Hand-over note after the visit to the body repair group

They paint loose bonnets, doors and bumpers by hand and can't find enough painters. They want a gantry-hung painting robot arm for their panel booths. We expect to sell about 24 a year at a middle price.

**Work**
- Panels lie on stands anywhere in a field of 5.0 x 2.5 m, with their upper faces 0.6 to 0.9 m above the floor.
- The gun stays square to the surface, also round edges and folds. It makes straight passes at 400 mm/s and repeats its path within 1 mm.

**Booth**
- Clear inside: 7.5 m long, 4.5 m wide, 3.2 m high.
- Walls and roof are thin panels that can't carry anything. The concrete floor takes anchors.
- An aisle 3.0 m wide must stay free on the floor.
- The whole machine may weigh 1,300 kg.
- Explosion zone 1, solvent vapour, sticky overspray. Nothing may contain silicone.
- One person must be able to rid the arm of overspray in half an hour.

**Tool**
- Tool face to ISO 9409-1-50-4-M6, for 10 kg including all that is mounted on it.
- The painters keep their gravity-fed hand guns (200 ml cup, handle 20 x 28 mm). Guns are exchanged with nobody in the booth, and a washed gun must return to the same place.

**Supply and safety**
- 230 V and compressed air at 6 bar. The control cabinet stands outside the booth.
- ISO 10218-1. One person must be able to move the machine off somebody without drive power.

Our shop welds, cuts, folds and machines metal. Outside we can buy castings, mouldings, extrusions, prints, rubber and textile work, circuit boards, coating and catalogue parts.

# The design

**What the field and the booth ask**

1. **Load cases.** I want full speed within 0.2 s, so 2.5 m/s² at 500 mm/s. Bridge, carriage and arm are estimated at 300 kg together, carriage and arm at 90 kg. The cases are: a straight pass, the arm stretched out level with 10 kg, the bridge running into its end stops, and a power failure with the arm raised.

**A short arm over a wide field**

2. **Two travels.** A single rail along the middle would need an arm that puts the gun 1.25 m aside. It would work nearly stretched out at both edges of the field, where its joints carry most and it is least stiff. A bridge (5.88 m of travel) with a carriage on it (2.77 m) brings the arm over every panel instead. The arm then needs only 640 + 600 = 1,240 mm to the wrist.

3. **Four posts.** The roof can't carry, so the gantry stands on the floor. Posts 3,600 apart leave 3,360 between their 240 foot plates. They are 140 x 140 x 3 hollow section; the one that carries the connector box has a 4 mm wall for its threads. Starting the bridge (750 N) sways them by 188 x 2033³ / (12 x 210,000 x 5.1 million) = 0.12 mm, if feet and heads are held rigidly.

4. **Side beams 200 x 200 x 4.** With the carriage at one end, that side carries about 1.9 kN. Over 5,400 mm the beam sags 1900 x 5400³ / (48 x 210,000 x 20 million) = 1.5 mm. A 150 x 150 x 4 section would sag 3.7 mm.

5. **A fixed column.** The shoulder axis lies 1,735 above the floor. The edge of a panel at 600 is 1,135 below it, inside the arm's 1,240. With the gun plumb, 250 above a panel at 900, the last joint stands at 900 + 250 + 575 = 1,725, level with the shoulder. A lifting column would add a sealed axis and no needed reach.

**Straight passes**

6. **Rails and racks.** Size 25 profile rails and module 2 racks lie on welded flats that are milled in line afterwards, each against a shoulder that the mill leaves. A cover strip closes the rail's holes, so the wipers run on a smooth top.

7. **Gantry drives.** Each bridge end has a 750 W servo, a 10:1 gearbox and a 60 mm pinion: 2.4 x 10 x 0.9 / 0.03 = 720 N. The pair gives 1,440 N against 750 N needed. The carriage's 400 W servo gives 380 N against 90 x 2.5 = 225 N.

8. **End stops.** The bridge brings 37 J. If a limit sensor fails, its servos can push on at their peak force. Two foam buffers of 50 x 40 take 86 J in 28 mm and would be overrun: 37 + 4,200 N x 0.028 m = 155 J. Two polyester elastomer buffers of the same size take 180 J in 25 mm, against 37 + 4,200 N x 0.025 m = 142 J, and cost no travel.

**Electric joints in explosive air**

9. **Pressurise the arm.** A flameproof 750 W servo with gearbox weighs 8.4 kg, which is bearable on the bridge. The elbow's frameless motor weighs 0.65 kg but isn't explosion-proof. So purge air enters at the arm's mount, passes all six joints and returns from the tool flange to a flow and pressure switch that controls the 48 V.

10. **Joint sizes.** Every joint has a hollow 100:1 strain wave reducer with a crossed roller bearing, a frameless motor, a spring-applied brake and two encoder rings.

| Joint | Worst load | Rated | Peak | Brake x 100 |
|---|---|---|---|---|
| J1 | sideways only | 280 N m | 433 N m | 700 N m |
| J2 | about 330 N m | 280 | 433 | 700 |
| J3 | about 160 N m | 140 | 204 | 350 |
| J4 to J6 | 17 N m with the gun | 32 | 70 | 60 |

 The loads on J2 and J3 are estimates for the arm stretched out level, with 10 kg on top of the 3 kg of changer and gun. The payload alone gives J2 10 x 9.81 x 1.36 = 133 N m. The wrist's 17 N m puts all 3 kg at the nozzle: 3 x 9.81 x 0.575. Its rated torque holds 10 kg up to 0.33 m from the axis.

11. **Lines.** Power and bus go from joint to joint through the hollow shafts. The tool's air hoses run outside the links, in straps. Two closed energy chains, of radius 147 and 110, serve bridge and carriage, so no cable trails behind them.

12. **A cloth sleeve.** Wiping six joints and seven lines takes long. A pleated antistatic sleeve covers the arm down to the wrist, turns with J1 on a printed swivel, and opens by a zip. It is earthed by a press stud.

**A hand gun without a hand**

13. **Changer and bracket.** A double-acting changer stays locked without air. A bent 8 mm aluminium bracket holds the gun by its handle, between saddle and clamp. A 4 mm pin finds the handle's place again after washing, but not its angle.

14. **Trigger and cup.** A guided air cylinder pulls the trigger with 125 N. The cup's liner folds as paint leaves, so the gun also feeds when tilted.

**Making 24 a year**

- Frame: S235 hollow section and laser-cut plate, welded; seats milled and drilled afterwards; painted.
- Covers: 2 mm aluminium 5052, laser-cut and partly folded, on toothed washers that earth them. Long sheets have round holes at one place and slots elsewhere.
- Joint housings and elbow bend: A356 sand castings, 168 a year from five patterns. Die-casting tools wouldn't pay. Walls are 4 to 5 mm.
- Motor cans, collars, liners, caps and rotor shafts: turned, then drilled, and all but the caps milled.
- Link tubes: extruded 6061, bored at both ends.
- Carriage plates: aluminium; their dowel holes are reamed once the plates are squared.
- Bought: rails, racks, servos, reducers, motors, brakes, bearings, valve island, changer, gun.

**Assembly and service**

1. Anchor the posts, bolt on the side beams, level them with the jack screws.
2. Fit rails, racks, blocks, buffers and the side beams' covers; lower the bridge on to its blocks.
3. Build up the carriage, fit the servos, slide each gearbox to set its mesh.
4. Build each joint on the bench in its housing.
5. Hang the column, then the arm from the base outward; thread the harness; close the caps.
6. Fit changer, gun and hoses, then the covers of bridge and carriage, and last the sleeve.

A drive board or brake comes out through its joint's cap.

**Check against the brief**

- Field 5.0 x 2.5 m: met. The column's axis covers 5.88 x 2.77 m.
- Panel height: met with the gun plumb, by the geometry in point 5. Gun angles: six axes give them, but square to an outward edge the last joint stands 250 + 575 = 825 mm outside the panel. At the rim of the field that comes close to posts, walls and the arm's reach: to be tested. With the field midway between the posts, a left edge at 600 is missed: the last joint stands 1,250 + 825 - 1,270 = 805 beside the column, and J5, 120 above it, √(805² + 1,015²) = 1,295 from the shoulder. The arm reaches about 1,250, so the gantry must stand 115 left of the field's middle. The field then lies under the middle of the carriage's travel, and J5 stays within √(690² + 1,015²) = 1,227 at both edges.
- 400 mm/s: met, 500 on both travels.
- Repeat within 1 mm: to be tested.
- Booth: met. The machine measures 6.55 x 3.93 x 2.89 m.
- Floor-standing: met. Aisle: met, 3.36 m.
- 1,300 kg: to be weighed. The estimate is about 1,140 kg, over my own budget of 1,000.
- 10 kg at the ISO tool face: missed when stretched level, where the arm holds it only for short times. J2 then needs about 330 - 3 x 9.81 x 1.36 = 290 N m. With the tool turned outward and the load's centre 0.3 m from the wrist, 10 x 9.81 x (1.24 + 0.3 - 1.36) = 18 N m more make it 308, over its rated torque but under its peak. J3 needs about 160 - 3 x 9.81 x 0.72 + 18 = 157 N m, also over its rated 140 but under its peak. So before 10 kg is promised, both must get a larger reducer and motor, rated for at least 340 and 175 N m, a tenth over these estimates; what they add to the housings and to the weight has to be worked out. The estimates are to be checked when forearm and wrist are weighed. The wrist stays within its rated torque only while the load's centre lies within about 0.3 m of its axes.
- Zone 1: to be tested and certified. No silicone: none in seals and pads; to be confirmed for the bought parts' grease.
- Cleaning in half an hour: to be tested.
- Gun exchange: missed until there is a gun stand. The changer does its part; where the stand goes and how it holds the guns has to be worked out. Return after washing: missed. The saddle's groove is 20 long with 0.2 mm of play, so the gun can tilt round its pin and shift its nozzle by 0.2 / 20 x 120 = 1.2 mm, more than the path's 1 mm. It needs a longer, closer groove; then to be tested. The painters' guns fit once a 4 mm hole is drilled into each handle; whether they agree to that has to be asked.
- 230 V, 6 bar: provided for. Cabinet outside: missed until it is designed; its layout has to be worked out.
- Moving it without drive power: a pendant on a front post frees one axis at a time from a battery; to be tested. The rest of ISO 10218-1: to be assessed.
- 24 a year: met without hard tooling. Price: not costed.

A weak spot I don't accept: the arm's joints have no hard stops, so only the controller's zones keep the elbow off the bridge. Before release, these zones must become safety-rated limits that cut the drives by themselves; whether the joints' encoders and boards allow that has to be worked out.

None of the changes that I still call for is in the model yet: it has the smaller reducers and motors of J2 and J3 and the short groove, and it lacks the safety-rated limits, the gun stand and the cabinet.

Still open: the sleeve has an estimated 60 mm to spare at the ends of the joints' ranges. Whether it still reaches that far over the larger housings of J2 and J3 has to be tried on the first arm; if not, it needs deeper pleats.

design.py (build123d, millimetres) builds the pieces and their assembly, and ends with product, the parts list, where each made piece names the folder of its shop programs. Its other words: bodies: what moves as one, the first standing still; joins: how the copies of a body hold; joints: a tree, each at 0 in the pose drawn; stops: copies that meet at the end of a range; couples: gears, screws, belts and cables; followers: pushed along until they touch; cables: drawn only; order: each copy with the way it comes from, and how far; show: about six seconds of the product at work; stands: false if it is held, hung or bolted down; mounted: what a wall, door or bench holds; slings: cloth or cord fast to two bodies; yearly: how many are made in a year; spec: the ratings, loads, sizes and flows of such a product; drives: what moves each axis; tools: tool points with their payload; tolerances: datums, sizes and fits that matter, by piece. Part 1 of 5:

FILE: design.py
"""Gantry-hung panel painting robot: two travel axes, an inverted six-axis arm in a cloth sleeve, and a spray gun."""

import math
from collections import defaultdict, namedtuple
from functools import cache
from types import SimpleNamespace as Sizes

from build123d import *


# ---- Pose
BRIDGE_Y, CARRIAGE_X = -3200, -455
J1, J2, J3, J4, J5, J6 = 153, -143, 104, -134, 94, -123

# ---- Posts
SPAN, BAY = 3600, 5400  # between the posts, across and along the booth
POST, POST_WALL, POST_R, POST_TOP = 140, 3, 9, 2045
SUPPLY_WALL = 4  # tapped for the connector box and the stop button
FOOT, FOOT_T, ANCHOR_PITCH = 240, 12, 186
EARTH_Y, TERMINAL_T, TERMINAL_L, TERMINAL_AXIS = -107, 1, 26.5, 2.8  # each post's earth screw and its ring terminal
LOCK_WASHERS = {4: (4.3, 8, 0.5), 5: (5.3, 10, 0.6), 6: (6.4, 11, 0.7)}  # DIN 6798 A, under every earth and cover screw; drawn flat and without their teeth
SEAT_T, SEAT_WINDOW = 15, (120, 1240)
HEAD_T, HEAD_OUT, HEAD_IN = 10, 300, 1000  # the head plate reaches further toward the middle of the bay
HEAD_BOLT_X, HEAD_BOLT_Y, JACK_STEP = 78, (-260, 320, 900), 50
JACK_L, NUT_H, HEAD_WASHER = 60, 10.8, (13, 24, 2.5)  # ISO 4032 and ISO 7089 for M12
GUSSET_T, GUSSET_DROP, GUSSET_TOE = 8, 285, 20
LONG_GUSSET, SHORT_GUSSET = (860, 75), (210, 38)  # reach, and the web round the window
POST_SCREW_Z, POST_SCREW_PITCH = 1628, 70  # on the right front post's inner face
BOX_Z, BOX_PITCH, STOP_Z, STOP_PITCH = 1500, 250, 1250, 54  # connector box and stop button
PENDANT_Z, PENDANT_BOX = 1050, (70, 140, 50)  # the brake release, parked under the stop button

# ---- Side beams
BEAM, BEAM_WALL, BEAM_R = 200, 4, 10
BEAM_Z = POST_TOP + HEAD_T + SEAT_T
BEAM_TOP = BEAM_Z + BEAM
BEAM_REAR, BEAM_FRONT, NOSE_FRONT, NOSE_H = 520, -5790, -6010, 100
BEAM_L, CAP_T = 6000, 6  # one stock length; a tail is welded on behind the covers
CHIN_T, CHIN_LIP, CHIN_REACH = 4, 40, 50
END_PLATE_H, END_PLATE_T = 150, 4
END_SCREWS = [(-50, 22), (50, 22), (0, 80)]
PAD_W, PAD_T, PAD_L, PAD_X = 100, 8, 2160, 1812  # three flats under each rail and rack
FLAT_T, SHOULDER_W = 12, 6  # the flats are milled down to PAD_T after welding; what stays is the shoulder that a rail or rack is set against
PAD_TOP = BEAM_TOP + PAD_T
TRACK_Y = -2760  # middle of the bridge's travel
COVER_L, COVER_H, COVER_T = 2178, 240, 2
COVER_Y = [NOSE_FRONT + COVER_L / 2 + k * (COVER_L + 1) for k in range(3)]
COVER_SCREWS = [(u, v) for u in (-750, 0, 750) for v in (30, 170)]
DASH_L, DASH_W, DASH_PITCH, DASHES, DASH_Z = 110, 6, 198, 11, 228
LOW_DASH_Z, NOSE_DASHES, TAIL_DASHES = 9, range(-3, 3), range(-2, 5)  # a second row over each post's head
TARGET, TARGETS = (24, 24, 10), [(-1, -113, 2259), (-1, -3133, 2280), (1, -5298, 2132)]  # on the covers: side, y, z
TRAY_L, TRAY_W, TRAY_BACK, TRAY_LIP, TRAY_Z = 2900, 110, 95, 75, 2020
TRAY_SCREWS, TRAY_SCREW_Z = (-1200, 0, 1200), 80
TRAY_SHIFT, CHAIN_SLACK = 250, 100  # the side trays lie toward the rear, under the chain's loop
TRAY_Y = [TRACK_Y + TRAY_SHIFT + way * (TRAY_L / 2 + 1) for way in (-1, 1)]
SHEET, BEND_R, LONG_BEND_R = 2, 2, 6  # all folded covers; long bends lie along the sheet's grain

# ---- Guides and gantry drives
RAIL_W, RAIL_H, RAIL_WAIST, RAIL_HOLES, RAIL_SINK = 23, 22, 16.6, 60, 9  # profile rail, size 25
RAIL_PITCH = 2 * RAIL_HOLES  # a screw in every second hole: a block carries a twentieth of its rating
RAIL_COVER = (15, 0.3)  # the self-adhesive steel strip that closes a rail's holes, so that the wipers run on a smooth top
BLOCK_L, BLOCK_STEEL, BLOCK_W, BLOCK_H, BLOCK_GAP, BLOCK_PITCH = 84, 58, 48, 40, 5.5, 35
WASHER = (6.4, 17, 3)  # DIN 7349; with it a screw goes 7 into a block's thread of 8
RACK_H, RACK_W, RACK_PITCH, RACK_SCREW, RACK_SINK = 24, 22, 240, 13, 6.5  # module 2, drawn to its pitch line
PINION_D, PINION_W, PINION_DROP, PINION_GRIP = 60, 20, 55, 0.02  # 30 teeth, drawn to the pitch circle; warmed to 150 C and shrunk on over the key, up to the shaft's shoulder
GEAR_FLANGE, GEAR_FLANGE_T, GEAR_PILOT, GEAR_PITCH, GEAR_D, GEAR_H, GEAR_SHAFT = 100, 10, 68, 84, 80, 80, 20
GEAR_NECK, MESH_SET = 25, 1  # the shaft behind its shoulder; the gearbox slides so far each way to set the mesh
KEY, KEY_L, KEY_SUNK = 6, 18, 3.5  # DIN 6885 for a shaft of 20
BIG_SERVO, SMALL_SERVO = (96, 190), (80, 125)  # flameproof cases: diameter, length with brake and encoder
SIDE_RAIL_L, SIDE_RAIL_X, SIDE_RACK_L, SIDE_RACK_X = 6420, 1850, 6300, 1786
BRIDGE_STROKE = 5880
CARRIAGE_LEFT, CARRIAGE_RIGHT = -1270, 1500
CROSS_X = (CARRIAGE_LEFT + CARRIAGE_RIGHT) / 2  # middle of the carriage's travel
CROSS_RAIL_L, CROSS_RACK_L, STRIP_W = 3060, 2880, 40
RAIL_STRIP_L, RACK_STRIP_L = 1560, CROSS_RACK_L / 2  # two flats under each
LUG_L, LUG_H, LUG_TAIL, LUG_TAIL_H, LUG_T, LUG_X = 30, 84, 90, 18, 20, 1772
BUFFER_D, BUFFER_L, BUFFER_Z = 50, 40, 58  # two take 180 J in 25 mm; the bridge brings 37 J at full speed, and its servos' peak push 105 J more
STRIKER, STRIKER_T = 54, 6
SENSOR_L, SENSOR_GAP, SENSOR_INSET = 70, 2, 15  # it switches 25 or more before the buffer; its thread sets the gap

# ---- Bridge; y counts from the middle of its beam
TRUCK_T, TRUCK_SEAT, TRUCK_SEAT_W = 20, 2, 50  # the guide blocks' seat is milled after welding
TRUCK_Z = PAD_TOP + BLOCK_H - TRUCK_SEAT
TRUCK_TOP = TRUCK_Z + TRUCK_T
TRUCK_L, TRUCK_BLOCK_Y, TRUCK_DRIVE_Y = 468, 170, -126
TRUCK_RELIEF, TRUCK_RELIEF_L = 10, 220  # in the inner edge: room for the carriage's brace and its screws while the buffer gives
GIRDER_L, GIRDER_W, GIRDER_H, GIRDER_Z, STOOL_X = 3650, 150, 200, 2410, 1760
STOOL = 120
GIRDER_TOP, GIRDER_MID = GIRDER_Z + GIRDER_H, GIRDER_Z + GIRDER_H / 2
CROSS_RAIL_Z = (GIRDER_MID - 65, GIRDER_MID + 65)
FASCIA_L, FASCIA_Y, FASCIA_Z, FASCIA_H, FASCIA_SOLE, FASCIA_LIP = 3330, -230, 2305, 420, 85, 35
RIB_X, RIB_T, RIB_BAR, RIB_ARM, RIB_SCREW = (-1640, -550, 550, 1640), 10, 28, (2338, 2374), 20
RIB_FOOT = (-64, -32)  # where a rib is welded under the girder
HOOD_IN, HOOD_OUT, HOOD_L = 1668, 1910, 460
HOOD_Z, HOOD_KNEE, HOOD_TOP, HOOD_RIDGE, HOOD_APRON = 2320, 2540, 2770, 1775, 2620
HOOD_SCREW_Y, HOOD_SCREW_Z, ENTRY_D, ENTRY_Y, ENTRY_Z = (-170, 170), 2328, 50, -130, 2490
CABLE_SLOT = 16  # from a cover's cable entry to its edge, so that it lifts off with the cables in place
HORN_L, HORN_W, HORN_T, HORN_PITCH, HORN_INSET = 120, 60, 4, 36, 14  # carries a cable loop's moving end
SIDE_CHAIN_D, CROSS_CHAIN_D, CHAIN_SET, CHAIN_END_L, CHAIN_END_T = 48, 40, 62, 56, 8  # closed energy chains that bend in one plane only, and their end brackets

# ---- Carriage; x and y count from the column's axis
PLATE_T, CARRIAGE_W, CARRIAGE_BLOCK_X = 20, 260, 85
BACK_Y, BACK_T = GIRDER_W / 2 + PAD_T + BLOCK_H, 25
SOLE_Z, SOLE_HOLE = FASCIA_Z, 60
SOLE_SCREW_X, DECK_SCREW_X = (-100, -35, 35, 100), (-65, 0, 65)
DOWEL, DOWEL_L, SOLE_DOWEL_X, DECK_DOWEL_X, BRACE_DOWELS = 6, 20, (-68, 68), (-32, 32), [(50, 10), (BACK_Y + BACK_T / 2, 62)]
DECK_TOP = GIRDER_TOP + PAD_T + 3 + PINION_DROP
DECK_Z, DECK_FRONT = DECK_TOP - PLATE_T, -100
BRACE_T, BRACE_FRONT, BRACE_H = 8, -20, 95
BRACE_SCREWS = [(10, 10), (90, 10), (BACK_Y + BACK_T / 2, 45), (BACK_Y + BACK_T / 2, 80)]
TURRET_W, TURRET_R, TURRET_TOP, TURRET_LAP = 250, 40, 2890, 16
TURRET_SCREW_X, TURRET_SCREW_Y, TURRET_PORT = (-48, 48), (-30, 70), (35, 2840, 24)
TURRET_PLAY, TURRET_HOLE, DECK_R = 1.5, 6.5, 42  # the screws draw the motor housing against the deck's right and rear edge; it clears the other two and the corners
WING_X, WING_Z, WING_TOP, WING_BEVEL, WING_ROOT = -363, 2630, 2885, (27, 48), 2560
VALVE_BOX_FRONT, VALVE_BOX_Z = 10, 2690
ISLAND, ISLAND_AT, ISLAND_PITCH = (150, 90, 60), (-245, 2790), 136  # valve island
COMB, COMB_Z, COMB_PITCH = (96, 18, 8), (2606, GIRDER_MID, 2414), 84  # three combs hold the lines to the back plate, clear of the rails
HARNESS_D, HARNESS_X, PURGE_D, PURGE_X = 13, -29, 6, (23, 29)  # each line's diameter, and its place on the back plate
TOOL_LINES = [(8, -14), (4, -3), (4, 1), (4, 5), (4, 9), (4, 13)]  # gun air, the trigger's two stages, the changer's lock and unlock, and its sensors' cable

# ---- Column
COLUMN, COLUMN_WALL, COLUMN_R = 110, 5, 12
DISC_D, DISC_T, DISC_PCD = 240, 12, 200
FIN, FIN_H, FIN_T = 55, 65, 8
BASE_Z, MOUNT_D, MOUNT_T = 1915, 190, 15
CUFF_RING_D, CUFF_T, CUFF_TOP = 160, 8, 2010  # the sleeve's swivel turns on this ring
CUFF_PLAY, CUFF_CORNER_R = 1, 8  # the ring slides over the column, a hollow section to EN 10219 with corners as sharp as that allows, and is set against two of its faces for welding
CUFF_D, SWIVEL_BORE, SWIVEL_LIP, SWIVEL_PLAY, SWIVEL_BEAD = 166, 153, 3, 0.3, 1.2  # the sleeve is tied to the swivel, above its bead
PURGE_GLAND, PURGE_AT = (12, 14, 19, PURGE_D), (36, 0)  # thread, across flats, height, bore
BASE_SOCKET_D, BASE_SOCKET_FLANGE, BASE_SOCKET_T, BASE_SOCKET_PITCH, BASE_SOCKET_BACK, BASE_SOCKET_NOSE = 28, 42, 4, 32, 35, 22  # the arm's connector, sealed into the mount
BASE_PLUG_AXIS, BASE_PLUG_REACH, BASE_LOOP = 40, 28, 44  # its angled plug, and the radius of the leads' loop, on which the arm is lowered to reach it
SLEEVE_EARTH_Y, SLEEVE_EARTH_Z, SLEEVE_LEAD_R, STUD_D, STUD_H, SNAP_H = 35, 1978, 84, 12, 2, 6  # the sleeve's earth: lug on the column, the lead's bight, press stud
BASE_RING, BASE_CORD, BASE_RING_SEAT = 135, 2, (139.4, 1.5)  # O-ring between mount and base
HOSE_HOLE, HOSE_HOLE_Z = 32, 1966

# ---- Arm
BASE_H, BASE_D, BASE_FLANGE, BASE_PCD, BASE_WALL = 180, 146, 12, 170, 6  # four M8 and two pins of 8
SHOULDER_OFFSET, UPPER_ARM, ELBOW_OFFSET, FOREARM, WRIST_OFFSET, FLANGE_OFFSET = 190, 640, 140, 600, 120, 115
TUBE_STOCK = 0.5  # taken from a link tube's bore at each end
ELBOW_WALL = 5
PLAY, PILOT_PLAY, SEAT_PLAY, BOND = 0.1, 0.05, 0.02, 0.06  # on a diameter: spigots, pilots of bought units, bearing seats, the glue round stator and rotor
GRIP, RING_GRIP = 0.02, 0.04  # on a diameter: bearings, and encoder rings, that are pressed
CLOCK_PIN, CLOCK_AT, CLOCK_PROUD, CLOCK_SLOT = (4, 10), 4, 3, (4.04, 6.5)  # a radial pin in each spigot, in a slot of its collar or tube
RING_T, RING_GAP, RING_SPIGOT = 2.7, 1.3, 3  # encoder rings: a read head of 0.9 and 0.4 of air lie between ring and board
TRACK_INSIDE = 3  # a ring's face reaches so far inside its read head's middle, under the nonius track
SHIM, SHIM_LEAF, RING_LIP = 1, 0.05, 1.5  # peeled shims of 2, drawn half peeled, set that air: first under the board's spacers, then under the output ring's lip
SPRING_ROOM, SPRING_FREE, SPRING_PRESS, WAVES = 1.5, 3, 0.15, 5  # the rear bearing slides in the can, and a wave spring holds it forward
LINER_FLOAT = 1.5  # each way: the liner slides in its bearing
VENT_D, VENTS, PLUG_PLAY, PLUG_NOTCH_R = 6.5, 4, 6, 4.5  # the purge's way into can and shaft (IEC 60079-2), and the motor plug's way out of the can
GAP_PAD, GAP_PAD_T = (36, 46, -110, 55), 10  # under a large board's bridge: radii, first angle and sweep
RADIAL_SCREWS, RING_SCREWS, FACE_SCREWS, HUB_SCREWS, CAP_SCREWS, BOARD_SCREWS = 8, 12, 16, 6, 4, 3
CAP_H, CAP_SPIGOT, CAP_SKIN, CORD, RIM_L = 4, 6, 2.5, 1.5, 12
SEAL_T, SEAL_W, SEAL_SQUEEZE, STRETCH = 3, 4, 0.4, 0.021
BOARD_T, SPACER_L, LEAD_ANGLE, BRAKE_ANGLE, BRAKE_LEAD, CAST_R = 1.6, 7, 180, 90, 1.2, 2
# A board socket with its plug in: radial, across and high; no plug goes into another kind's socket
Socket = namedtuple("Socket", "name size poles pitch hole amps")
POWER, WRIST_POWER = Socket("Power socket", (6.5, 14, 16), 2, 7, 3.6, (35, 60)), Socket("Wrist power socket", (5.2, 10.2, 14), 2, 5, 1.9, (15, 30))
MOTOR, WRIST_MOTOR = Socket("Motor socket", (6.5, 21, 16), 3, 7, 3.6, (35, 60)), Socket("Wrist motor socket", (5.2, 13.4, 12), 3, 4, 1.9, (15, 30))
BUS, BRAKE = Socket("Bus socket", (4.5, 8, 8), 4, 1.5, 0.6, (2, 3)), Socket("Brake socket", (5.8, 7.4, 9), 2, 2.5, 1, (3, 5))
CORE, WRIST_CORE, BUS_D = 3.4, 2.1, 3  # the harness: ETFE cores of 4 and 1.5 mm2, and the bus lead: a CAN pair and the brake release core in one screen
RATIO = 100

# A port is the spigot on which a collar or link tube is screwed; shoulder counts from the housing's axis.
Port = namedtuple("Port", "neck spigot bore shoulder length screw window")
SHOULDER_PORT = Port(140, 136, 118, 81, 16, (5, 12), 70)
UPPER_PORT = Port(110, 101, 85, 81, 30, (5, 12), 50)
ELBOW_PORT = UPPER_PORT._replace(shoulder=65)
BEND_PORT = Port(116, 110, 96, 52, 14, (4, 10), 0)
FOREARM_PORT = Port(85, 78, 64, 63, 25, (4, 10), 0)
WRIST_PORT = Port(85, 78, 64, 49, 12, (3, 10), 36)

Gear = namedtuple("Gear", "size od flange pcd bolt body depth rise length bore shaft face face_pcd face_bolt hub hub_pcd hub_bolt")
Motor = namedtuple("Motor", "od stack overhang gap bore rim")
Bearing = namedtuple("Bearing", "d od width")
Spring = namedtuple("Spring", "bore od t newtons")
# flat: from the middle to the edge on the port's side, where the harness's plugs pass. sockets: use, kind and angle; "axis" leads leave by the liner, "port" leads by the housing's port. rings and tracks: of the motor's and the output's encoder
Track = namedtuple("Track", "r pole pairs")  # the read head's radius, and the pole width and pole pairs of the master track that it is made for
Board = namedtuple("Board", "name od flat bore pcd socket_r notch sockets rings tracks")
COMMON_SOCKETS, NOTCH_W = {"axis bus": (BUS, 19), "port bus": (BUS, -19), "brake": (BRAKE, -145)}, 7
LARGE_BOARD = Board("Large", 98, 47, 34, 86, 42, 38, {"port power": (POWER, -42), "axis power": (POWER, 42), "motor": (MOTOR, 145), **COMMON_SOCKETS, "wrist feed": (WRIST_POWER, -65)}, (68, 56), (Track(28.75, 1.5, 64), Track(24.25, 1.28, 64)))
SMALL_BOARD = Board("Small", 70, 33, 19, 58, 28, 27, {"port power": (WRIST_POWER, -42), "axis power": (WRIST_POWER, 42), "motor": (WRIST_MOTOR, 145), **COMMON_SOCKETS}, (46, 35), (Track(13.5, 1.5, 32),) * 2)


def joint_sizes(**given):
    """One size of joint. Heights count along its axis from the middle of the housing's port, toward the output."""
    s = Sizes(**given)
    s.out = s.front + 5  # the reducer's output face
    s.seat = s.out - s.gear.rise  # under the reducer's flange
    s.ledge = s.seat - s.can_flange  # the housing's face under the can's flange
    s.hub = s.out + 1 - s.gear.length  # the reducer's input end
    s.stack_top = s.hub - 5.5
    s.stack_end = s.stack_top - s.motor.stack
    s.bearing_top = s.stack_end - s.motor.overhang - 2
    s.can_end = s.bearing_top - s.bearing.width - SPRING_ROOM
    s.brake_end = s.can_end - s.brake_l
    s.board_top = s.brake_end - SHIM - SPACER_L
    s.shaft_end = s.board_top + RING_GAP + RING_T
    s.steady_end = s.shaft_end + RING_SPIGOT
    s.tube_end = s.board_top - BOARD_T - RING_GAP - RING_T
    s.liner_flat = s.steady.d / 2 - 0.5
    s.notch_root, s.notch_w, s.notch_h = s.lead_r - s.lead_slot / 2, math.ceil(s.board.sockets["motor"][0].size[1]) + PLUG_PLAY, s.stack_end + 2 - s.can_end
    s.brake_pocket = min(s.lead_r - 3.2, s.board.pcd / 2 - 2.2)  # radius of the disc's room, inside the leads and the screws
    s.collar, s.seal_bore = s.barrel - 2, round((s.barrel - 2 - 2 * SEAL_W) * (1 - STRETCH), 1)
    s.collar_end = s.out + s.floor + 1 + s.port.length
    return s


SHOULDER = joint_sizes(name="Shoulder", barrel=148, wall=4.5, front=77, back=-96, mouth=130, blend=3, can=121, can_rim=142, can_flange=4, ledge_t=12, floor=10, port=SHOULDER_PORT,
                       gear=Gear(32, 142, 11, 132, (5, 25), 115, 32.5, 25, 65.5, 36, 44, 110, 100, (5, 16), 54, 45, (4, 8)), gear_grams=(3060, 900, 400),
                       motor=Motor(115, 25, 6.5, 87, 72, 2.8), motor_grams=(920, 367), torque=4.3, rpm=2000, rated=280, peak=433, speed=120,
                       bearing=Bearing(60, 78, 10), steady=Bearing(30, 55, 9), tube_bore=26, brake_d=104, brake_l=20, brake_bolt=25, brake_nm=7, brake_grams=620,
                       flats=58, board=LARGE_BOARD, board_bolt=35, lead_r=46.5, lead=2.5, lead_slot=6, spring=Spring(70.6, 77.6, 0.6, 130))
ELBOW = joint_sizes(name="Elbow", barrel=122, wall=5, front=59, back=-94, mouth=104, blend=3, can=95, can_rim=115, can_flange=4, ledge_t=10, floor=9, port=BEND_PORT,
                    gear=Gear(25, 110, 9, 102, (4, 20), 90, 27.5, 21, 55.5, 29, 35, 85, 77, (4, 14), 42, 35, (3, 8)), gear_grams=(1428, 420, 200),
                    motor=Motor(85, 23, 5.5, 63, 53, 2.2), motor_grams=(461, 191), torque=2.4, rpm=3000, rated=140, peak=204, speed=180,
                    bearing=Bearing(50, 65, 7), steady=Bearing(25, 42, 9), tube_bore=22, brake_d=94, brake_l=18, brake_bolt=25, brake_nm=3.5, brake_grams=480,
                    flats=48, board=LARGE_BOARD, board_bolt=35, lead_r=38, lead=2.1, lead_slot=5, spring=Spring(59, 64.6, 0.45, 75))
WRIST = joint_sizes(name="Wrist", barrel=90, wall=4, front=46, back=-82, mouth=72, blend=2.5, can=68, can_rim=84, can_flange=3, ledge_t=8, floor=7, port=WRIST_PORT,
                    gear=Gear(17, 80, 7, 74, (3, 16), 64, 28.5, 20, 56.5, 19, 24, 60, 54, (3, 10), 32, 25, (3, 8)), gear_grams=(680, 200, 120),
                    motor=Motor(60, 10, 4.5, 47, 38, 1.8), motor_grams=(130, 50), torque=0.5, rpm=4000, rated=32, peak=70, speed=180,
                    bearing=Bearing(35, 47, 7), steady=Bearing(15, 32, 8), tube_bore=12, brake_d=66, brake_l=14, brake_bolt=20, brake_nm=0.6, brake_grams=180,
                    flats=34, board=SMALL_BOARD, board_bolt=30, lead_r=27, lead=1.3, lead_slot=4, spring=Spring(42, 46.6, 0.3, 50))

# ---- Tool; heights count along J6 from the last housing's middle, toward the nozzle
FLANGE_REGISTER, FLANGE_STEP, FLANGE_PCD, FLANGE_RECESS, FLANGE_RECESS_H = 63, 6.5, 50, 31.5, 6.2  # ISO 9409-1-50-4-M6
FLANGE_FLOOR, TOOL_SOCKET_Z = 99, 86
SPOT_FACE = (16, 1)  # diameter and depth: the flat seats on which tool socket and purge fitting seal
CHANGER_D, MASTER_END, LOCK_END, CHANGER_END, CHANGER_NOSE = 76, 147, 157, 175, 28
MODULE = (30, 40, 30)
LOCK_SENSOR = (20, 8, 16)  # on the changer's master: tells that it is locked, and that the tool is there
BRACKET_T, BRACKET_X, BRACKET_HALF, BRACKET_END, BRACKET_WING, BRACKET_FLARE = 8, 56, 40, 508, 100, (290, 345)
BRACKET_SLOT = 20
DIAMOND_PIN = (5.95, 1.8, 30)  # the bracket's second pin: its head, the width of its two lands, and the angle of its flanks
CYLINDER, CYLINDER_Y, CYLINDER_TOP, CYLINDER_END, CYLINDER_SCREWS, ROD_D, PULL = 40, -68, 355, 497, (372, 425), 10, 12
FINGER_Z, FINGER_T, FINGER_W, FINGER_TIP = 527, 6, 18, 4
YOKE, YOKE_T, GUIDE_D, GUIDE_AT, GUIDE_END, FINGER_PITCH = 36, 8, 6, 13, 450, 20  # the cylinder's two guide rods carry the finger's overhang
GUN_PIN = (4, 35)  # finds the gun's handle again after washing
GUN_X, GUN_D, GUN_TOP, GUN_RING, GUN_CAP, GUN_TIP = 15, 30, 450, 522, 545, 575
HANDLE_W, HANDLE_H, HANDLE_Z, HANDLE_END = 20, 28, 476, -130
TRIGGER_PIVOT, TRIGGER_L, TRIGGER_W = (-22, 523), 70, 12
SADDLE_W, SADDLE_L, SADDLE_GROOVE, CLAMP_PITCH, CLAMP_T = 20, 58, 4, 42, 10
CUP_D, CUP_Y, CUP_TOP, CUP_END = 50, 50, 376, 488

# ---- Screws; all go in with thread locker. Those that pass into the arm's inside, and its spigots, take a sealant that doesn't set
PITCH = {3: 0.5, 4: 0.7, 5: 0.8, 6: 1, 8: 1.25, 12: 1.75, 16: 2}
CLEAR = {3: 3.4, 4: 4.5, 5: 5.5, 6: 6.6, 8: 9, 12: 13.5, 16: 18}
SLOT_PLAY = 2  # a long sheet is found by round holes at one place; its other screws stand in slots, this much longer than wide, under their washers
CAP_HEAD = {3: (5.5, 2.5), 4: (7, 3), 5: (8.5, 4), 6: (10, 5), 8: (13, 6), 12: (18, 10)}  # diameter, key
BUTTON_HEAD = {4: (7.6, 2.2, 2.5), 5: (9.5, 2.75, 3), 6: (10.5, 3.3, 4)}  # diameter, height, key
HEX_HEAD = {12: (18, 7.5), 16: (24, 10)}  # across flats, height
SUNK_HEAD = 2.24  # diameters

UP, DOWN = (Align.CENTER, Align.CENTER, Align.MIN), (Align.CENTER, Align.CENTER, Align.MAX)
X, Y, Z = Vector(1, 0, 0), Vector(0, 1, 0), Vector(0, 0, 1)


# ---- Hole patterns and sections
# kind: "clear", "slot" (along the place's x) or "sunk" for a screw of size d, "tap", "fine" (pitch 1) and "gland" (1.5) through, "blind" tapped, "drill", "ream" through, "dowel" blind and reamed, "spot" a mark
Holes = namedtuple("Holes", "kind d depth places")


def at(origin, z=Z, x=None):
    """A place whose z points out of the face."""
    return Plane(origin, x_dir=x, z_dir=z).location


def flat(points, z, way=Z):
    return [at((x, y, z), way) for x, y in points]


def square(across, along=None, centre=(0, 0)):
    return [(centre[0] + i * across / 2, centre[1] + k * (along or across) / 2) for i in (-1, 1) for k in (-1, 1)]


def polar(r, angle):
    return r * math.cos(math.radians(angle)), r * math.sin(math.radians(angle))


def circle(pcd, count, start=0):
    return [polar(pcd / 2, start + k * 360 / count) for k in range(count)]


def pitch_of(holes):
    return {"fine": 1, "gland": 1.5}.get(holes.kind) or PITCH[holes.d]


def row(length, pitch):
    count = int((length - 16) // pitch) + 1
    return [(k - (count - 1) / 2) * pitch for k in range(count)]


def radial(d, z, frame=Location()):
    return [frame * at((x, y, z), (x, y, 0)) for x, y in circle(d, RADIAL_SCREWS, 180 / RADIAL_SCREWS)]


def drill(*patterns):
    """Cuts hole patterns in the part that is being built."""
    for kind, d, depth, places in patterns:
        with Locations(*places):
            if kind == "sunk":
                CounterSinkHole(CLEAR[d] / 2, SUNK_HEAD * d / 2, depth, 90)
            elif kind == "slot":
                Box(SLOT_PLAY, CLEAR[d], 2 * depth, mode=Mode.SUBTRACT)
                with GridLocations(SLOT_PLAY, 0, 2, 1):
                    Hole(CLEAR[d] / 2, depth)
            else:
                Hole((CLEAR[d] if kind == "clear" else d) / 2, depth)
            if kind == "blind":
                Hole((d - PITCH[d]) / 2, depth + 3 * PITCH[d])
            if kind == "dowel":
                Hole(d / 2 - 0.1, depth + 1.5)


def broken(corners):
    """Corners (r, z) or (r, z, chamfer) of a turned section, with the chamfers put in."""
    points = []
    for before, corner, after in zip(corners[-1:] + corners, corners, corners[1:] + corners[:1]):
        if len(corner) == 2:
            points.append(corner)
        for other in (before, after) if len(corner) == 3 else ():
            share = corner[2] / math.dist(corner[:2], other[:2])
            points.append(tuple(a + (b - a) * share for a, b in zip(corner[:2], other)))
    return points


def section(corners, rounded=()):
    """Half the section of a turned or cast piece about z."""
    face = Face(Wire.make_polygon([(r, 0, z) for r, z in broken(corners)]))
    return face.fillet_2d(CAST_R, [face.vertices().sort_by_distance((r, 0, z))[0] for r, z in rounded]) if rounded else face


def ring_section(bore, od, low, high, edge=0.3):
    return section([(bore / 2, low, edge), (od / 2, low, edge), (od / 2, high, edge), (bore / 2, high, edge)])


def outline(corners, plane=Plane.XY):
    """A flat face through corners (x, y) or (x, y, radius)."""
    face = Face(Wire.make_polygon([c[:2] for c in corners]))
    for x, y, radius in (c for c in corners if len(c) == 3):
        face = face.fillet_2d(radius, [face.vertices().sort_by_distance((x, y, 0))[0]])
    return plane * (face if face.normal_at().Z > 0 else -face)


def beside(path, gap):
    """The path moved to its left by gap."""
    ways = [(Vector(b) - Vector(a)).normalized() for a, b in zip(path, path[1:])]
    pairs = zip(ways[:1] + ways, ways + ways[-1:])
    return [tuple(Vector(p) + Z.cross(a + b) * (gap / (1 + a.dot(b))))[:2] for p, (a, b) in zip(path, pairs)]


def folded(path, t=SHEET, r=BEND_R):
    """The section of a folded sheet; path is its outside, and turns left at each bend."""
    inside = beside(path, t)
    return outline([path[0], *((*p, r + t) for p in path[1:-1]), path[-1], inside[-1], *((*p, r) for p in inside[-2:0:-1]), inside[0]])


def box_tube(w, h, wall, r, length):
    """Hollow section along z, from z = 0."""
    with BuildPart() as tube:
        with BuildSketch():
            RectangleRounded(w, h, r)
            RectangleRounded(w - 2 * wall, h - 2 * wall, r - wall, mode=Mode.SUBTRACT)
        extrude(amount=length)
    return tube.part


# ---- Posts; y points to the middle of the bay
POST_L = POST_TOP - FOOT_T
SUPPLY_POST_HOLES = [Holes("tap", 4, SUPPLY_WALL, [at((-POST / 2, 0, BOX_Z - FOOT_T + way * BOX_PITCH / 2), -X) for way in (-1, 1)]),
                     Holes("tap", 4, SUPPLY_WALL, [at((way * STOP_PITCH / 2, -POST / 2, STOP_Z - FOOT_T + way * STOP_PITCH / 2), -Y) for way in (-1, 1)])]
ANCHOR_HOLES = Holes("clear", 16, FOOT_T, flat(square(ANCHOR_PITCH), FOOT_T))
FRONT_POST_HOLES = Holes("tap", 6, POST_WALL, [at((-POST / 2, way * POST_SCREW_PITCH / 2, POST_SCREW_Z - FOOT_T), -X) for way in (-1, 1)])
EARTH_HOLE = Holes("tap", 6, FOOT_T, flat([(0, EARTH_Y)], FOOT_T))
HEAD_BOLTS = [(way * HEAD_BOLT_X, y) for way in (-1, 1) for y in HEAD_BOLT_Y]
JACK_SCREWS = [(x, y + JACK_STEP) for x, y in HEAD_BOLTS]
HEAD_HOLES = [Holes("clear", 12, HEAD_T, flat(HEAD_BOLTS, HEAD_T)), Holes("tap", 12, HEAD_T, flat(JACK_SCREWS, HEAD_T))]
SEAT_HOLES = [Holes("tap", 12, SEAT_T, flat(HEAD_BOLTS, SEAT_T))]


def make_post():
    return box_tube(POST, POST, POST_WALL, POST_R, POST_L)


def make_front_post():
    with BuildPart() as post:
        add(make_post())
        drill(FRONT_POST_HOLES)
    return post.part


def make_supply_post():
    with BuildPart() as post:
        add(box_tube(POST, POST, SUPPLY_WALL, POST_R, POST_L))
        drill(*SUPPLY_POST_HOLES)
    return post.part


def make_foot_plate():
    with BuildPart() as foot:
        with BuildSketch():
            RectangleRounded(FOOT, FOOT, 10)
            Circle(10, mode=Mode.SUBTRACT)  # vents the post
        extrude(amount=FOOT_T)
        drill(ANCHOR_HOLES, EARTH_HOLE)
    return foot.part


def head(t, holes, window=None):
    with BuildPart() as plate:
        with BuildSketch():
            with Locations((0, (HEAD_IN - HEAD_OUT) / 2)):
                RectangleRounded(BEAM, HEAD_IN + HEAD_OUT, 4)
                if window:
                    RectangleRounded(*window, 20, mode=Mode.SUBTRACT)
        extrude(amount=t)
        drill(*holes)
    return plate.part


def make_head_plate():
    return head(HEAD_T, HEAD_HOLES)


def make_beam_seat():
    return head(SEAT_T, SEAT_HOLES, SEAT_WINDOW)


def gusset(reach, web):
    """A triangle with a window; x runs along the head plate, y down the post."""
    slope = (GUSSET_DROP - GUSSET_TOE) / (reach - GUSSET_TOE)
    drop = GUSSET_DROP + slope * GUSSET_TOE - web * math.hypot(1, slope)  # where the window's slanted side meets x = 0
    with BuildPart() as plate:
        extrude(outline([(0, 0), (reach, 0), (reach, GUSSET_TOE), (GUSSET_TOE, GUSSET_DROP), (0, GUSSET_DROP)]), GUSSET_T)
        extrude(outline([(web, web, 10), ((drop - web) / slope, web, 10), (web, drop - slope * web, 10)]), GUSSET_T, mode=Mode.SUBTRACT)
    return plate.part


def make_long_gusset():
    return gusset(*LONG_GUSSET)


def make_short_gusset():
    return gusset(*SHORT_GUSSET)


# ---- Side beams; a beam's z runs from its front end to the rear, its y points down
NOSE_L, TAIL_L = BEAM_FRONT - NOSE_FRONT, BEAM_REAR - BEAM_FRONT - BEAM_L


def beam_holes(side):
    covers = [at((-side * BEAM / 2, BEAM / 2 - v, y + u - BEAM_FRONT), -side * X) for y in COVER_Y for u, v in COVER_SCREWS]
    trays = [at((-BEAM / 2, BEAM / 2 - (TRAY_Z + TRAY_SCREW_Z - BEAM_Z), y + u - BEAM_FRONT), -X) for y in TRAY_Y for u in TRAY_SCREWS]
    return [Holes("tap", 4, BEAM_WALL, covers + trays * (side < 0))]


def side_beam(side):
    with BuildPart() as beam:
        add(box_tube(BEAM, BEAM, BEAM_WALL, BEAM_R, BEAM_L))
        drill(*beam_holes(side))
    return beam.part


def make_left_beam():
    return side_beam(-1)


def make_right_beam():
    return side_beam(1)


def make_beam_tail():
    return box_tube(BEAM, BEAM, BEAM_WALL, BEAM_R, TAIL_L)


def make_beam_nose():
    return box_tube(BEAM, NOSE_H, BEAM_WALL, BEAM_R, NOSE_L)


CHIN_H = BEAM - NOSE_H
CHIN_W = BEAM - 2 * CHIN_T
CHIN_PATH = [(0, 0), (0, CHIN_LIP), (-CHIN_REACH, CHIN_H)]  # its inner face: y from the beam's end, height above the beam's underside


def make_beam_chin():
    with BuildPart() as chin:
        extrude(folded(CHIN_PATH, CHIN_T, CHIN_T), CHIN_W)
    return chin.part


def make_chin_cheek():
    outer = beside(CHIN_PATH, CHIN_T)
    with BuildPart() as cheek:
        extrude(outline([(0, BEAM_R), (0, CHIN_H), (-CHIN_REACH, CHIN_H), outer[2], outer[1], (-CHIN_T, BEAM_R)]), CHIN_T)
    return cheek.part


NOSE_CAP_HOLES = [Holes("tap", 6, CAP_T, flat(END_SCREWS, CAP_T))]
END_PLATE_HOLES = Holes("clear", 6, END_PLATE_T, flat(END_SCREWS, END_PLATE_T))


def make_nose_cap():
    with BuildPart() as cap:
        with BuildSketch():
            RectangleRounded(BEAM, NOSE_H, BEAM_R, align=(Align.CENTER, Align.MIN))
        extrude(amount=CAP_T)
        drill(*NOSE_CAP_HOLES)
    return cap.part


def make_tail_cap():
    with BuildPart() as cap:
        with BuildSketch():
            RectangleRounded(BEAM, BEAM, BEAM_R)
        extrude(amount=CAP_T)
    return cap.part


def make_end_plate():
    with BuildPart() as plate:
        with BuildSketch():
            RectangleRounded(BEAM + 2 * COVER_T, END_PLATE_H, 6, align=(Align.CENTER, Align.MIN))
        extrude(amount=END_PLATE_T)
        drill(END_PLATE_HOLES)
    return plate.part


# Flats lie along x; on the rail pad, y points to the middle of the booth. shoulders: from y to y, what the mill leaves standing
Flat = namedtuple("Flat", "length width shoulders holes")
PAD_RAIL_Y, PAD_RACK_Y = PAD_X - SIDE_RAIL_X, PAD_X - SIDE_RACK_X


def seat_holes(length, pitch, y=0):
    return Holes("tap", 6, PAD_T, flat([(u, y) for u in row(length, pitch)], PAD_T))


RAIL_PAD = Flat(PAD_L, PAD_W, [(PAD_RAIL_Y + RAIL_W / 2, PAD_RAIL_Y + RAIL_W / 2 + SHOULDER_W), (PAD_RACK_Y - RACK_W - SHOULDER_W, PAD_RACK_Y - RACK_W)],
                [seat_holes(PAD_L, RAIL_PITCH, PAD_RAIL_Y), seat_holes(PAD_L, RACK_PITCH, PAD_RACK_Y - RACK_SCREW)])
RAIL_STRIP = Flat(RAIL_STRIP_L, STRIP_W, [(RAIL_W / 2, STRIP_W / 2)], [seat_holes(RAIL_STRIP_L, RAIL_PITCH)])
RACK_STRIP = Flat(RACK_STRIP_L, STRIP_W, [(RACK_W - RACK_SCREW, STRIP_W / 2)], [seat_holes(RACK_STRIP_L, RACK_PITCH)])


def flat_bar(size):
    with BuildPart() as bar:
        Box(size.length, size.width, PAD_T, align=UP)
        for start, end in size.shoulders:
            with Locations((0, (start + end) / 2, 0)):
                Box(size.length, end - start, FLAT_T, align=UP)
        drill(*size.holes)
    return bar.part


def make_rail_pad():
    return flat_bar(RAIL_PAD)


def make_rail_strip():
    return flat_bar(RAIL_STRIP)


def make_rack_strip():
    return flat_bar(RACK_STRIP)


COVER_HOLES = [Holes("slot" if u else "clear", 4, COVER_T, flat([(u, v)], COVER_T)) for u, v in COVER_SCREWS]
COVER_CORNERS = [(-COVER_L / 2, 0), (COVER_L / 2, 0), (COVER_L / 2, COVER_H, 2), (-COVER_L / 2, COVER_H, 2)]


def beam_cover(corners, low_dashes=()):
    with BuildPart() as cover:
        with BuildSketch():
            add(outline(corners))
            with Locations(*(((k - DASHES // 2) * DASH_PITCH, DASH_Z) for k in range(DASHES)), *((k * DASH_PITCH, LOW_DASH_Z) for k in low_dashes)):
                SlotOverall(DASH_L, DASH_W, mode=Mode.SUBTRACT)
        extrude(amount=COVER_T)
        drill(*COVER_HOLES)
    return cover.part


def make_beam_cover():
    return beam_cover(COVER_CORNERS)


def make_tail_cover():
    return beam_cover(COVER_CORNERS, TAIL_DASHES)


def make_nose_cover():
    chin = NOSE_L - COVER_L / 2 - CHIN_T
    return beam_cover([(chin, 0), (COVER_L / 2, 0), (COVER_L / 2, COVER_H, 2), (-COVER_L / 2, COVER_H, 2), (-COVER_L / 2, CHIN_H), (chin - CHIN_REACH, CHIN_H), (chin, CHIN_LIP)], NOSE_DASHES)


TRAY_PATH = [(0, TRAY_BACK), (0, 0), (TRAY_W, 0), (TRAY_W, TRAY_LIP)]
TRAY_HOLES = [Holes("slot" if u else "clear", 4, SHEET, [at((SHEET, TRAY_SCREW_Z, u), X, Z)]) for u in TRAY_SCREWS]
CHAIN_SCREWS, SIDE_CHAIN_AT = [(0, way * HORN_PITCH / 2) for way in (-1, 1)], TRAY_L / 2 - TRAY_SHIFT
TRAY_FLOOR_HOLES = Holes("clear", 5, SHEET, [at((CHAIN_SET, 0, u + v), -Y) for u in (SIDE_CHAIN_AT, 0) for _, v in CHAIN_SCREWS])


def make_cable_tray():
    with BuildPart() as tray:
        extrude(folded(TRAY_PATH, SHEET, LONG_BEND_R), TRAY_L / 2, both=True)
        drill(*TRAY_HOLES, TRAY_FLOOR_HOLES)
    return tray.part


LUG_HOLES = [Holes("blind", 8, 16, [at((0, BUFFER_Z, LUG_T / 2), X)])]


def make_stop_lug():
    """Carries a buffer; the limit sensor sees its low tail first."""
    with BuildPart() as lug:
        extrude(outline([(-LUG_L, 0), (LUG_TAIL, 0), (LUG_TAIL, LUG_TAIL_H), (0, LUG_TAIL_H, 10), (0, LUG_H), (-LUG_L, LUG_H, 15)]), LUG_T)
        drill(*LUG_HOLES)
    return lug.part


# ---- Bridge; trucks and hoods are drawn for the right-hand end, x counting from the post's middle, and turned round for the left
TRUCK_IN, TRUCK_OUT = HOOD_IN - SPAN / 2, HOOD_OUT - SHEET - SPAN / 2
TRUCK_DRIVE = (SIDE_RACK_X - PINION_D / 2 - SPAN / 2, TRUCK_DRIVE_Y)
TRUCK_BLOCKS = [(SIDE_RAIL_X - SPAN / 2, way * TRUCK_BLOCK_Y) for way in (-1, 1)]
TRUCK_SENSORS = [(LUG_X - SPAN / 2, way * (HOOD_L / 2 - SENSOR_INSET)) for way in (-1, 1)]
TRUCK_HOLES = [Holes("clear", 6, TRUCK_T, flat([p for block in TRUCK_BLOCKS for p in square(BLOCK_PITCH, centre=block)], TRUCK_T)),
               Holes("tap", 6, TRUCK_T, flat(square(GEAR_PITCH, centre=TRUCK_DRIVE), TRUCK_T)),
               Holes("fine", 12, TRUCK_T, flat(TRUCK_SENSORS, TRUCK_T)),
               Holes("blind", 5, 10, [at((TRUCK_OUT, y, HOOD_SCREW_Z - TRUCK_Z), X) for y in HOOD_SCREW_Y]),
               Holes("tap", 5, TRUCK_T, flat([(TRUCK_OUT - HORN_INSET, way * HORN_PITCH / 2) for way in (-1, 1)], TRUCK_T))]


def make_truck():
    with BuildPart() as truck:
        with BuildSketch():
            with Locations(((TRUCK_IN + TRUCK_OUT) / 2, 0)):
                RectangleRounded(TRUCK_OUT - TRUCK_IN, TRUCK_L, 5)
            with Locations(TRUCK_DRIVE):
                SlotCenterToCenter(2 * MESH_SET, GEAR_PILOT, mode=Mode.SUBTRACT)
            with Locations((TRUCK_IN, 0)):
                SlotOverall(TRUCK_RELIEF_L, 2 * TRUCK_RELIEF, rotation=90, mode=Mode.SUBTRACT)
        extrude(amount=TRUCK_T)
        with Locations((TRUCK_BLOCKS[0][0], 0, 0)):
            Box(TRUCK_SEAT_W, TRUCK_L, TRUCK_SEAT, align=UP, mode=Mode.SUBTRACT)
        drill(*TRUCK_HOLES)
    return truck.part


def make_striker():
    """Meets a buffer with its whole face."""
    with BuildPart() as striker:
        with BuildSketch():
            RectangleRounded(STRIKER, STRIKER, 5)
        extrude(amount=STRIKER_T)
    return striker.part


STOOL_L = GIRDER_Z - TRUCK_TOP


def make_stool():
    return box_tube(STOOL, STOOL, BEAM_WALL, BEAM_R, STOOL_L)


# The girder's z runs across the booth from its left end, its x points to the rear
GIRDER_HOLES = [Holes("tap", 4, BEAM_WALL, [at((-GIRDER_W / 2, RIB_ARM[1] + TRAY_SCREW_Z - GIRDER_MID, GIRDER_L / 2 + CROSS_X + u), -X) for u in TRAY_SCREWS])]


def make_girder():
    with BuildPart() as girder:
        add(box_tube(GIRDER_W, GIRDER_H, BEAM_WALL, BEAM_R, GIRDER_L))
        drill(*GIRDER_HOLES)
    return girder.part


# Ribs and fascia count from the fascia's lower front edge: x to the rear, y up
RIB_HOLES = [Holes("blind", 5, 10, [at((RIB_SCREW, SHEET, RIB_T / 2), -Y), at((RIB_SCREW, FASCIA_H - SHEET, RIB_T / 2), Y)])]
FASCIA_PATH = [(FASCIA_LIP, FASCIA_H), (0, FASCIA_H), (0, 0), (FASCIA_SOLE, 0)]
FASCIA_HOLES = [Holes("clear" if x == RIB_X[1] else "slot", 5, SHEET, [at((RIB_SCREW, y, x), way, Z) for y, way in ((0, -Y), (FASCIA_H, Y))]) for x in RIB_X]


def make_fascia_rib():
    low, high = (z - FASCIA_Z for z in RIB_ARM)
    (front, rear), bar, top, seat = (y - FASCIA_Y for y in RIB_FOOT), SHEET + RIB_BAR, FASCIA_H - SHEET, GIRDER_Z - FASCIA_Z
    with BuildPart() as rib:
        extrude(outline([(SHEET, SHEET, LONG_BEND_R + 1), (bar, SHEET), (bar, low, 15), (rear, low, 15), (rear, seat), (front, seat), (front, high, 8), (bar, high, 10),
                         (bar, top), (SHEET, top, LONG_BEND_R + 1)]), RIB_T)
        drill(*RIB_HOLES)
    return rib.part


def make_fascia():
    with BuildPart() as fascia:
        extrude(folded(FASCIA_PATH, SHEET, LONG_BEND_R), FASCIA_L / 2, both=True)
        drill(*FASCIA_HOLES)
    return fascia.part


HOOD_PATH = [(x - SPAN / 2, z - HOOD_Z) for x, z in ((HOOD_OUT, HOOD_Z), (HOOD_OUT, HOOD_KNEE), (HOOD_RIDGE, HOOD_TOP), (HOOD_IN, HOOD_TOP), (HOOD_IN, HOOD_APRON))]
HOOD_HOLES = [Holes("clear", 5, SHEET, [at((HOOD_PATH[0][0], HOOD_SCREW_Z - HOOD_Z, y), X) for y in HOOD_SCREW_Y]),
              Holes("drill", ENTRY_D, SHEET, [at((HOOD_PATH[0][0], ENTRY_Z - HOOD_Z, ENTRY_Y), X)])]


def make_hood():
    with BuildPart() as hood:
        extrude(folded(HOOD_PATH), HOOD_L / 2 - SHEET, both=True)
        drill(*HOOD_HOLES)
        with Locations((HOOD_PATH[0][0], 0, ENTRY_Y)):
            Box(SHEET, ENTRY_Z - HOOD_Z, CABLE_SLOT, align=(Align.MAX, Align.MIN, Align.CENTER), mode=Mode.SUBTRACT)
    return hood.part


def make_hood_cheek():
    """Stands on the truck."""
    foot = TRUCK_TOP - HOOD_Z
    with BuildPart() as cheek:
        extrude(outline([(HOOD_PATH[0][0], foot), *((*p, BEND_R + SHEET) for p in HOOD_PATH[1:4]), (HOOD_PATH[4][0], foot)]), SHEET)
    return cheek.part


HORN_SCREWS = [(0, way * HORN_PITCH / 2) for way in (-1, 1)]


def make_cable_horn():
    with BuildPart() as horn:
        with BuildSketch():
            with Locations((HORN_L / 2 - HORN_INSET, 0)):
                RectangleRounded(HORN_L, HORN_W, 8)
            with Locations((HORN_L / 2 - 2, 0)), GridLocations(1, HORN_PITCH, 1, 2):
                SlotOverall(80, CLEAR[5], mode=Mode.SUBTRACT)  # for the chain's end bracket and cable ties
        extrude(amount=HORN_T)
        drill(Holes("clear", 5, HORN_T, flat(HORN_SCREWS, HORN_T)))
    return horn.part

# ---- Carriage
SOLE_TOP, BACK_REAR, BACK_MID = SOLE_Z + PLATE_T, BACK_Y + BACK_T, BACK_Y + BACK_T / 2
# The back plate's y is the height above the sole, its z points to the front
CARRIAGE_BLOCKS = [(way * CARRIAGE_BLOCK_X, z - SOLE_TOP) for way in (-1, 1) for z in CROSS_RAIL_Z]
CARRIAGE_SENSORS = [(way * (CARRIAGE_W / 2 - SENSOR_INSET), GIRDER_MID - SOLE_TOP) for way in (-1, 1)]
WING_PATH = [(-CARRIAGE_W / 2, WING_TOP), (WING_X + WING_BEVEL[0], WING_TOP), (WING_X, WING_TOP - WING_BEVEL[1])]
VALVE_BOX_SCREWS = [((-CARRIAGE_W / 2 - 30, WING_TOP), Y), ((WING_X + 60, WING_TOP), Y), ((WING_X, VALVE_BOX_Z + 30), -X)]
COMB_SCREWS = [(way * COMB_PITCH / 2, z - SOLE_TOP) for z in COMB_Z for way in (-1, 1)]
PRESS, SLIP = -0.03, 0.02  # on a dowel's diameter
BACK_DOWELS = ([at((x, 0, BACK_T / 2), -Y) for x in SOLE_DOWEL_X] + [at((x, DECK_Z - SOLE_TOP, BACK_T / 2), Y) for x in DECK_DOWEL_X]
               + [at((way * CARRIAGE_W / 2, BRACE_DOWELS[1][1] - PLATE_T, BACK_T / 2), way * X) for way in (-1, 1)])
SOLE_DOWELS, DOWEL_SUNK = [at((way * CARRIAGE_W / 2, *BRACE_DOWELS[0]), way * X) for way in (-1, 1)], DOWEL_L - BRACE_T
BACK_FACE_HOLES = [Holes("clear", 6, BACK_T, flat([p for block in CARRIAGE_BLOCKS for p in square(BLOCK_PITCH, centre=block)], BACK_T)),
                   Holes("fine", 12, BACK_T, flat(CARRIAGE_SENSORS, BACK_T)),
                   Holes("tap", 6, BACK_T, flat([(ISLAND_AT[0] + way * ISLAND_PITCH / 2, ISLAND_AT[1] - SOLE_TOP) for way in (-1, 1)], BACK_T)),
                   Holes("clear", 4, BACK_T, flat(COMB_SCREWS, BACK_T))]
BACK_EDGE_HOLES = [Holes("blind", 8, 22, [at((x, 0, BACK_T / 2), -Y) for x in SOLE_SCREW_X] + [at((x, DECK_Z - SOLE_TOP, BACK_T / 2), Y) for x in DECK_SCREW_X]),
                   Holes("blind", 6, 14, [at((way * CARRIAGE_W / 2, v - PLATE_T, BACK_T / 2), way * X) for way in (-1, 1) for _, v in BRACE_SCREWS[2:]]),
                   Holes("blind", 5, 10, [at((x, z - SOLE_TOP, BACK_T / 2), way) for (x, z), way in VALVE_BOX_SCREWS]),
                   Holes("dowel", DOWEL + PRESS, DOWEL_SUNK, BACK_DOWELS)]


def make_back_plate():
    half = CARRIAGE_W / 2
    corners = [(-half, SOLE_TOP), (half, SOLE_TOP), (half, DECK_Z), (-half, DECK_Z, 7), WING_PATH[0], (*WING_PATH[1], 3), (*WING_PATH[2], 3), (WING_X, WING_Z, 10), (-half, WING_ROOT, 20)]
    with BuildPart() as plate:
        extrude(outline([(x, z - SOLE_TOP, *r) for x, z, *r in corners]), BACK_T)
        drill(*BACK_FACE_HOLES, *BACK_EDGE_HOLES)
    return plate.part


SOLE_FACE_HOLES = [Holes("clear", 8, PLATE_T, flat([(x, BACK_MID) for x in SOLE_SCREW_X], PLATE_T)), Holes("tap", 12, PLATE_T, flat(circle(DISC_PCD, 4, 45), PLATE_T)),
                   Holes("ream", DOWEL + SLIP, PLATE_T, flat([(x, BACK_MID) for x in SOLE_DOWEL_X], PLATE_T))]
SOLE_EDGE_HOLES = [Holes("blind", 6, 14, [at((way * CARRIAGE_W / 2, y, v), way * X) for way in (-1, 1) for y, v in BRACE_SCREWS[:2]]), Holes("dowel", DOWEL + PRESS, DOWEL_SUNK, SOLE_DOWELS)]


def make_sole_plate():
    with BuildPart() as sole:
        with BuildSketch():
            Circle(CARRIAGE_W / 2)
            Rectangle(CARRIAGE_W, BACK_REAR, align=(Align.CENTER, Align.MIN))
            Circle(SOLE_HOLE / 2, mode=Mode.SUBTRACT)
        extrude(amount=PLATE_T)
        drill(*SOLE_FACE_HOLES, *SOLE_EDGE_HOLES)
    return sole.part


BRACE_HOLES = [Holes("clear", 6, BRACE_T, flat(BRACE_SCREWS, BRACE_T)), Holes("ream", DOWEL + SLIP, BRACE_T, flat(BRACE_DOWELS, BRACE_T))]


def make_brace():
    with BuildPart() as brace:
        extrude(outline([(BRACE_FRONT, 0, 2), (BACK_REAR, 0, 2), (BACK_REAR, BRACE_H, 2), (BACK_Y - 30, BRACE_H, 10), (BRACE_FRONT, PLATE_T, 5)]), BRACE_T)
        drill(*BRACE_HOLES)
    return brace.part


# A comb's y points away from the back plate. Its notches: middle, width and depth
COMB_NOTCHES = [(HARNESS_X, HARNESS_D, HARNESS_D), (TOOL_LINES[0][1], 8, 8), (TOOL_LINES[3][1], 4 * len(TOOL_LINES[1:]), 4), (sum(PURGE_X) / 2, 2 * PURGE_D, PURGE_D)]
COMB_HOLES = Holes("blind", 4, 12, [at((way * COMB_PITCH / 2, 0, COMB[2] / 2), -Y) for way in (-1, 1)])


def make_hose_comb():
    with BuildPart() as comb:
        with BuildSketch():
            RectangleRounded(*COMB[:2], 1, align=(Align.CENTER, Align.MIN))
            for x, width, depth in COMB_NOTCHES:
                with Locations((x, 0)):
                    RectangleRounded(width, 2 * depth, min(width, depth) / 2 - 0.5, mode=Mode.SUBTRACT)
        extrude(amount=COMB[2])
        drill(COMB_HOLES)
    return comb.part


TURRET_L, TURRET_MID, TURRET_BEND_R = BACK_REAR - DECK_FRONT + 2 * SHEET, (BACK_REAR + DECK_FRONT) / 2, TURRET_R - SHEET
DECK_W, DECK_L = TURRET_W - 2 * SHEET - TURRET_PLAY, TURRET_L - 2 * SHEET - TURRET_PLAY
TURRET_SCREWS = [(TURRET_W / 2 - SHEET, y, X) for y in TURRET_SCREW_Y] + [(x, BACK_REAR, Y) for x in TURRET_SCREW_X]
DECK_FACE_HOLES = [Holes("clear", 8, PLATE_T, flat([(x, BACK_MID) for x in DECK_SCREW_X], PLATE_T)), Holes("tap", 6, PLATE_T, flat(square(GEAR_PITCH), PLATE_T)),
                   Holes("tap", 5, PLATE_T, flat([(y, DECK_FRONT + HORN_INSET) for _, y in HORN_SCREWS], PLATE_T)),
                   Holes("ream", DOWEL + SLIP, PLATE_T, flat([(x, BACK_MID) for x in DECK_DOWEL_X], PLATE_T))]
DECK_EDGE_HOLES = [Holes("blind", 5, 10, [at((x, y, PLATE_T - TURRET_LAP / 2), way) for x, y, way in TURRET_SCREWS])]


def make_deck():
    with BuildPart() as deck:
        with BuildSketch():
            with Locations((TURRET_PLAY / 2, TURRET_MID + TURRET_PLAY / 2)):
                RectangleRounded(DECK_W, DECK_L, DECK_R)
            SlotCenterToCenter(2 * MESH_SET, GEAR_PILOT, rotation=90, mode=Mode.SUBTRACT)
        extrude(amount=PLATE_T)
        drill(*DECK_FACE_HOLES, *DECK_EDGE_HOLES)
    return deck.part


TURRET_Z = DECK_TOP - TURRET_LAP
TURRET_H = TURRET_TOP - SHEET - TURRET_Z
TURRET_PATH = [(-0.25, BACK_REAR + SHEET), (-TURRET_W / 2, BACK_REAR + SHEET), (-TURRET_W / 2, DECK_FRONT - SHEET),
               (TURRET_W / 2, DECK_FRONT - SHEET), (TURRET_W / 2, BACK_REAR + SHEET), (0.25, BACK_REAR + SHEET)]  # the welded seam lies at the rear
TURRET_HOLES = [Holes("drill", TURRET_HOLE, SHEET, [at(Vector(x, y, TURRET_LAP / 2) + way * SHEET, way) for x, y, way in TURRET_SCREWS]),
                Holes("drill", TURRET_PORT[2], SHEET, [at((-TURRET_W / 2, TURRET_PORT[0], TURRET_PORT[1] - TURRET_Z), -X)])]


def make_motor_housing():
    with BuildPart() as housing:
        extrude(folded(TURRET_PATH, SHEET, TURRET_BEND_R), TURRET_H)
        drill(*TURRET_HOLES)
        with Locations((-TURRET_W / 2, TURRET_PORT[0], 0)):
            Box(SHEET, CABLE_SLOT, TURRET_PORT[1] - TURRET_Z, align=(Align.MIN, Align.CENTER, Align.MIN), mode=Mode.SUBTRACT)
    return housing.part


def make_motor_housing_lid():
    with BuildPart() as lid:
        with BuildSketch():
            RectangleRounded(TURRET_W, TURRET_L, TURRET_R)
        extrude(amount=SHEET)
    return lid.part


# The valve box lies round the back plate's wing, and has its coordinates
VALVE_BOX_PATH = beside([(x, z - SOLE_TOP) for x, z in (*WING_PATH, (WING_X, VALVE_BOX_Z))], -SHEET)
VALVE_BOX_L = BACK_REAR - VALVE_BOX_FRONT - SHEET
VALVE_BOX_HOLES = Holes("clear", 5, SHEET, [at(Vector(x, z - SOLE_TOP, BACK_T / 2) + way * SHEET, way) for (x, z), way in VALVE_BOX_SCREWS])


def make_valve_box():
    with BuildPart() as box:
        extrude(folded(VALVE_BOX_PATH), VALVE_BOX_L)
        drill(VALVE_BOX_HOLES)
    return box.part


def make_valve_box_front():
    first, *bends, last = VALVE_BOX_PATH
    with BuildPart() as front:
        extrude(outline([first, *((*p, BEND_R + SHEET) for p in bends), last, (first[0], last[1])]), SHEET)
    return front.part


# ---- Column
COLUMN_Z = BASE_Z + MOUNT_T
COLUMN_L = SOLE_Z - DISC_T - COLUMN_Z
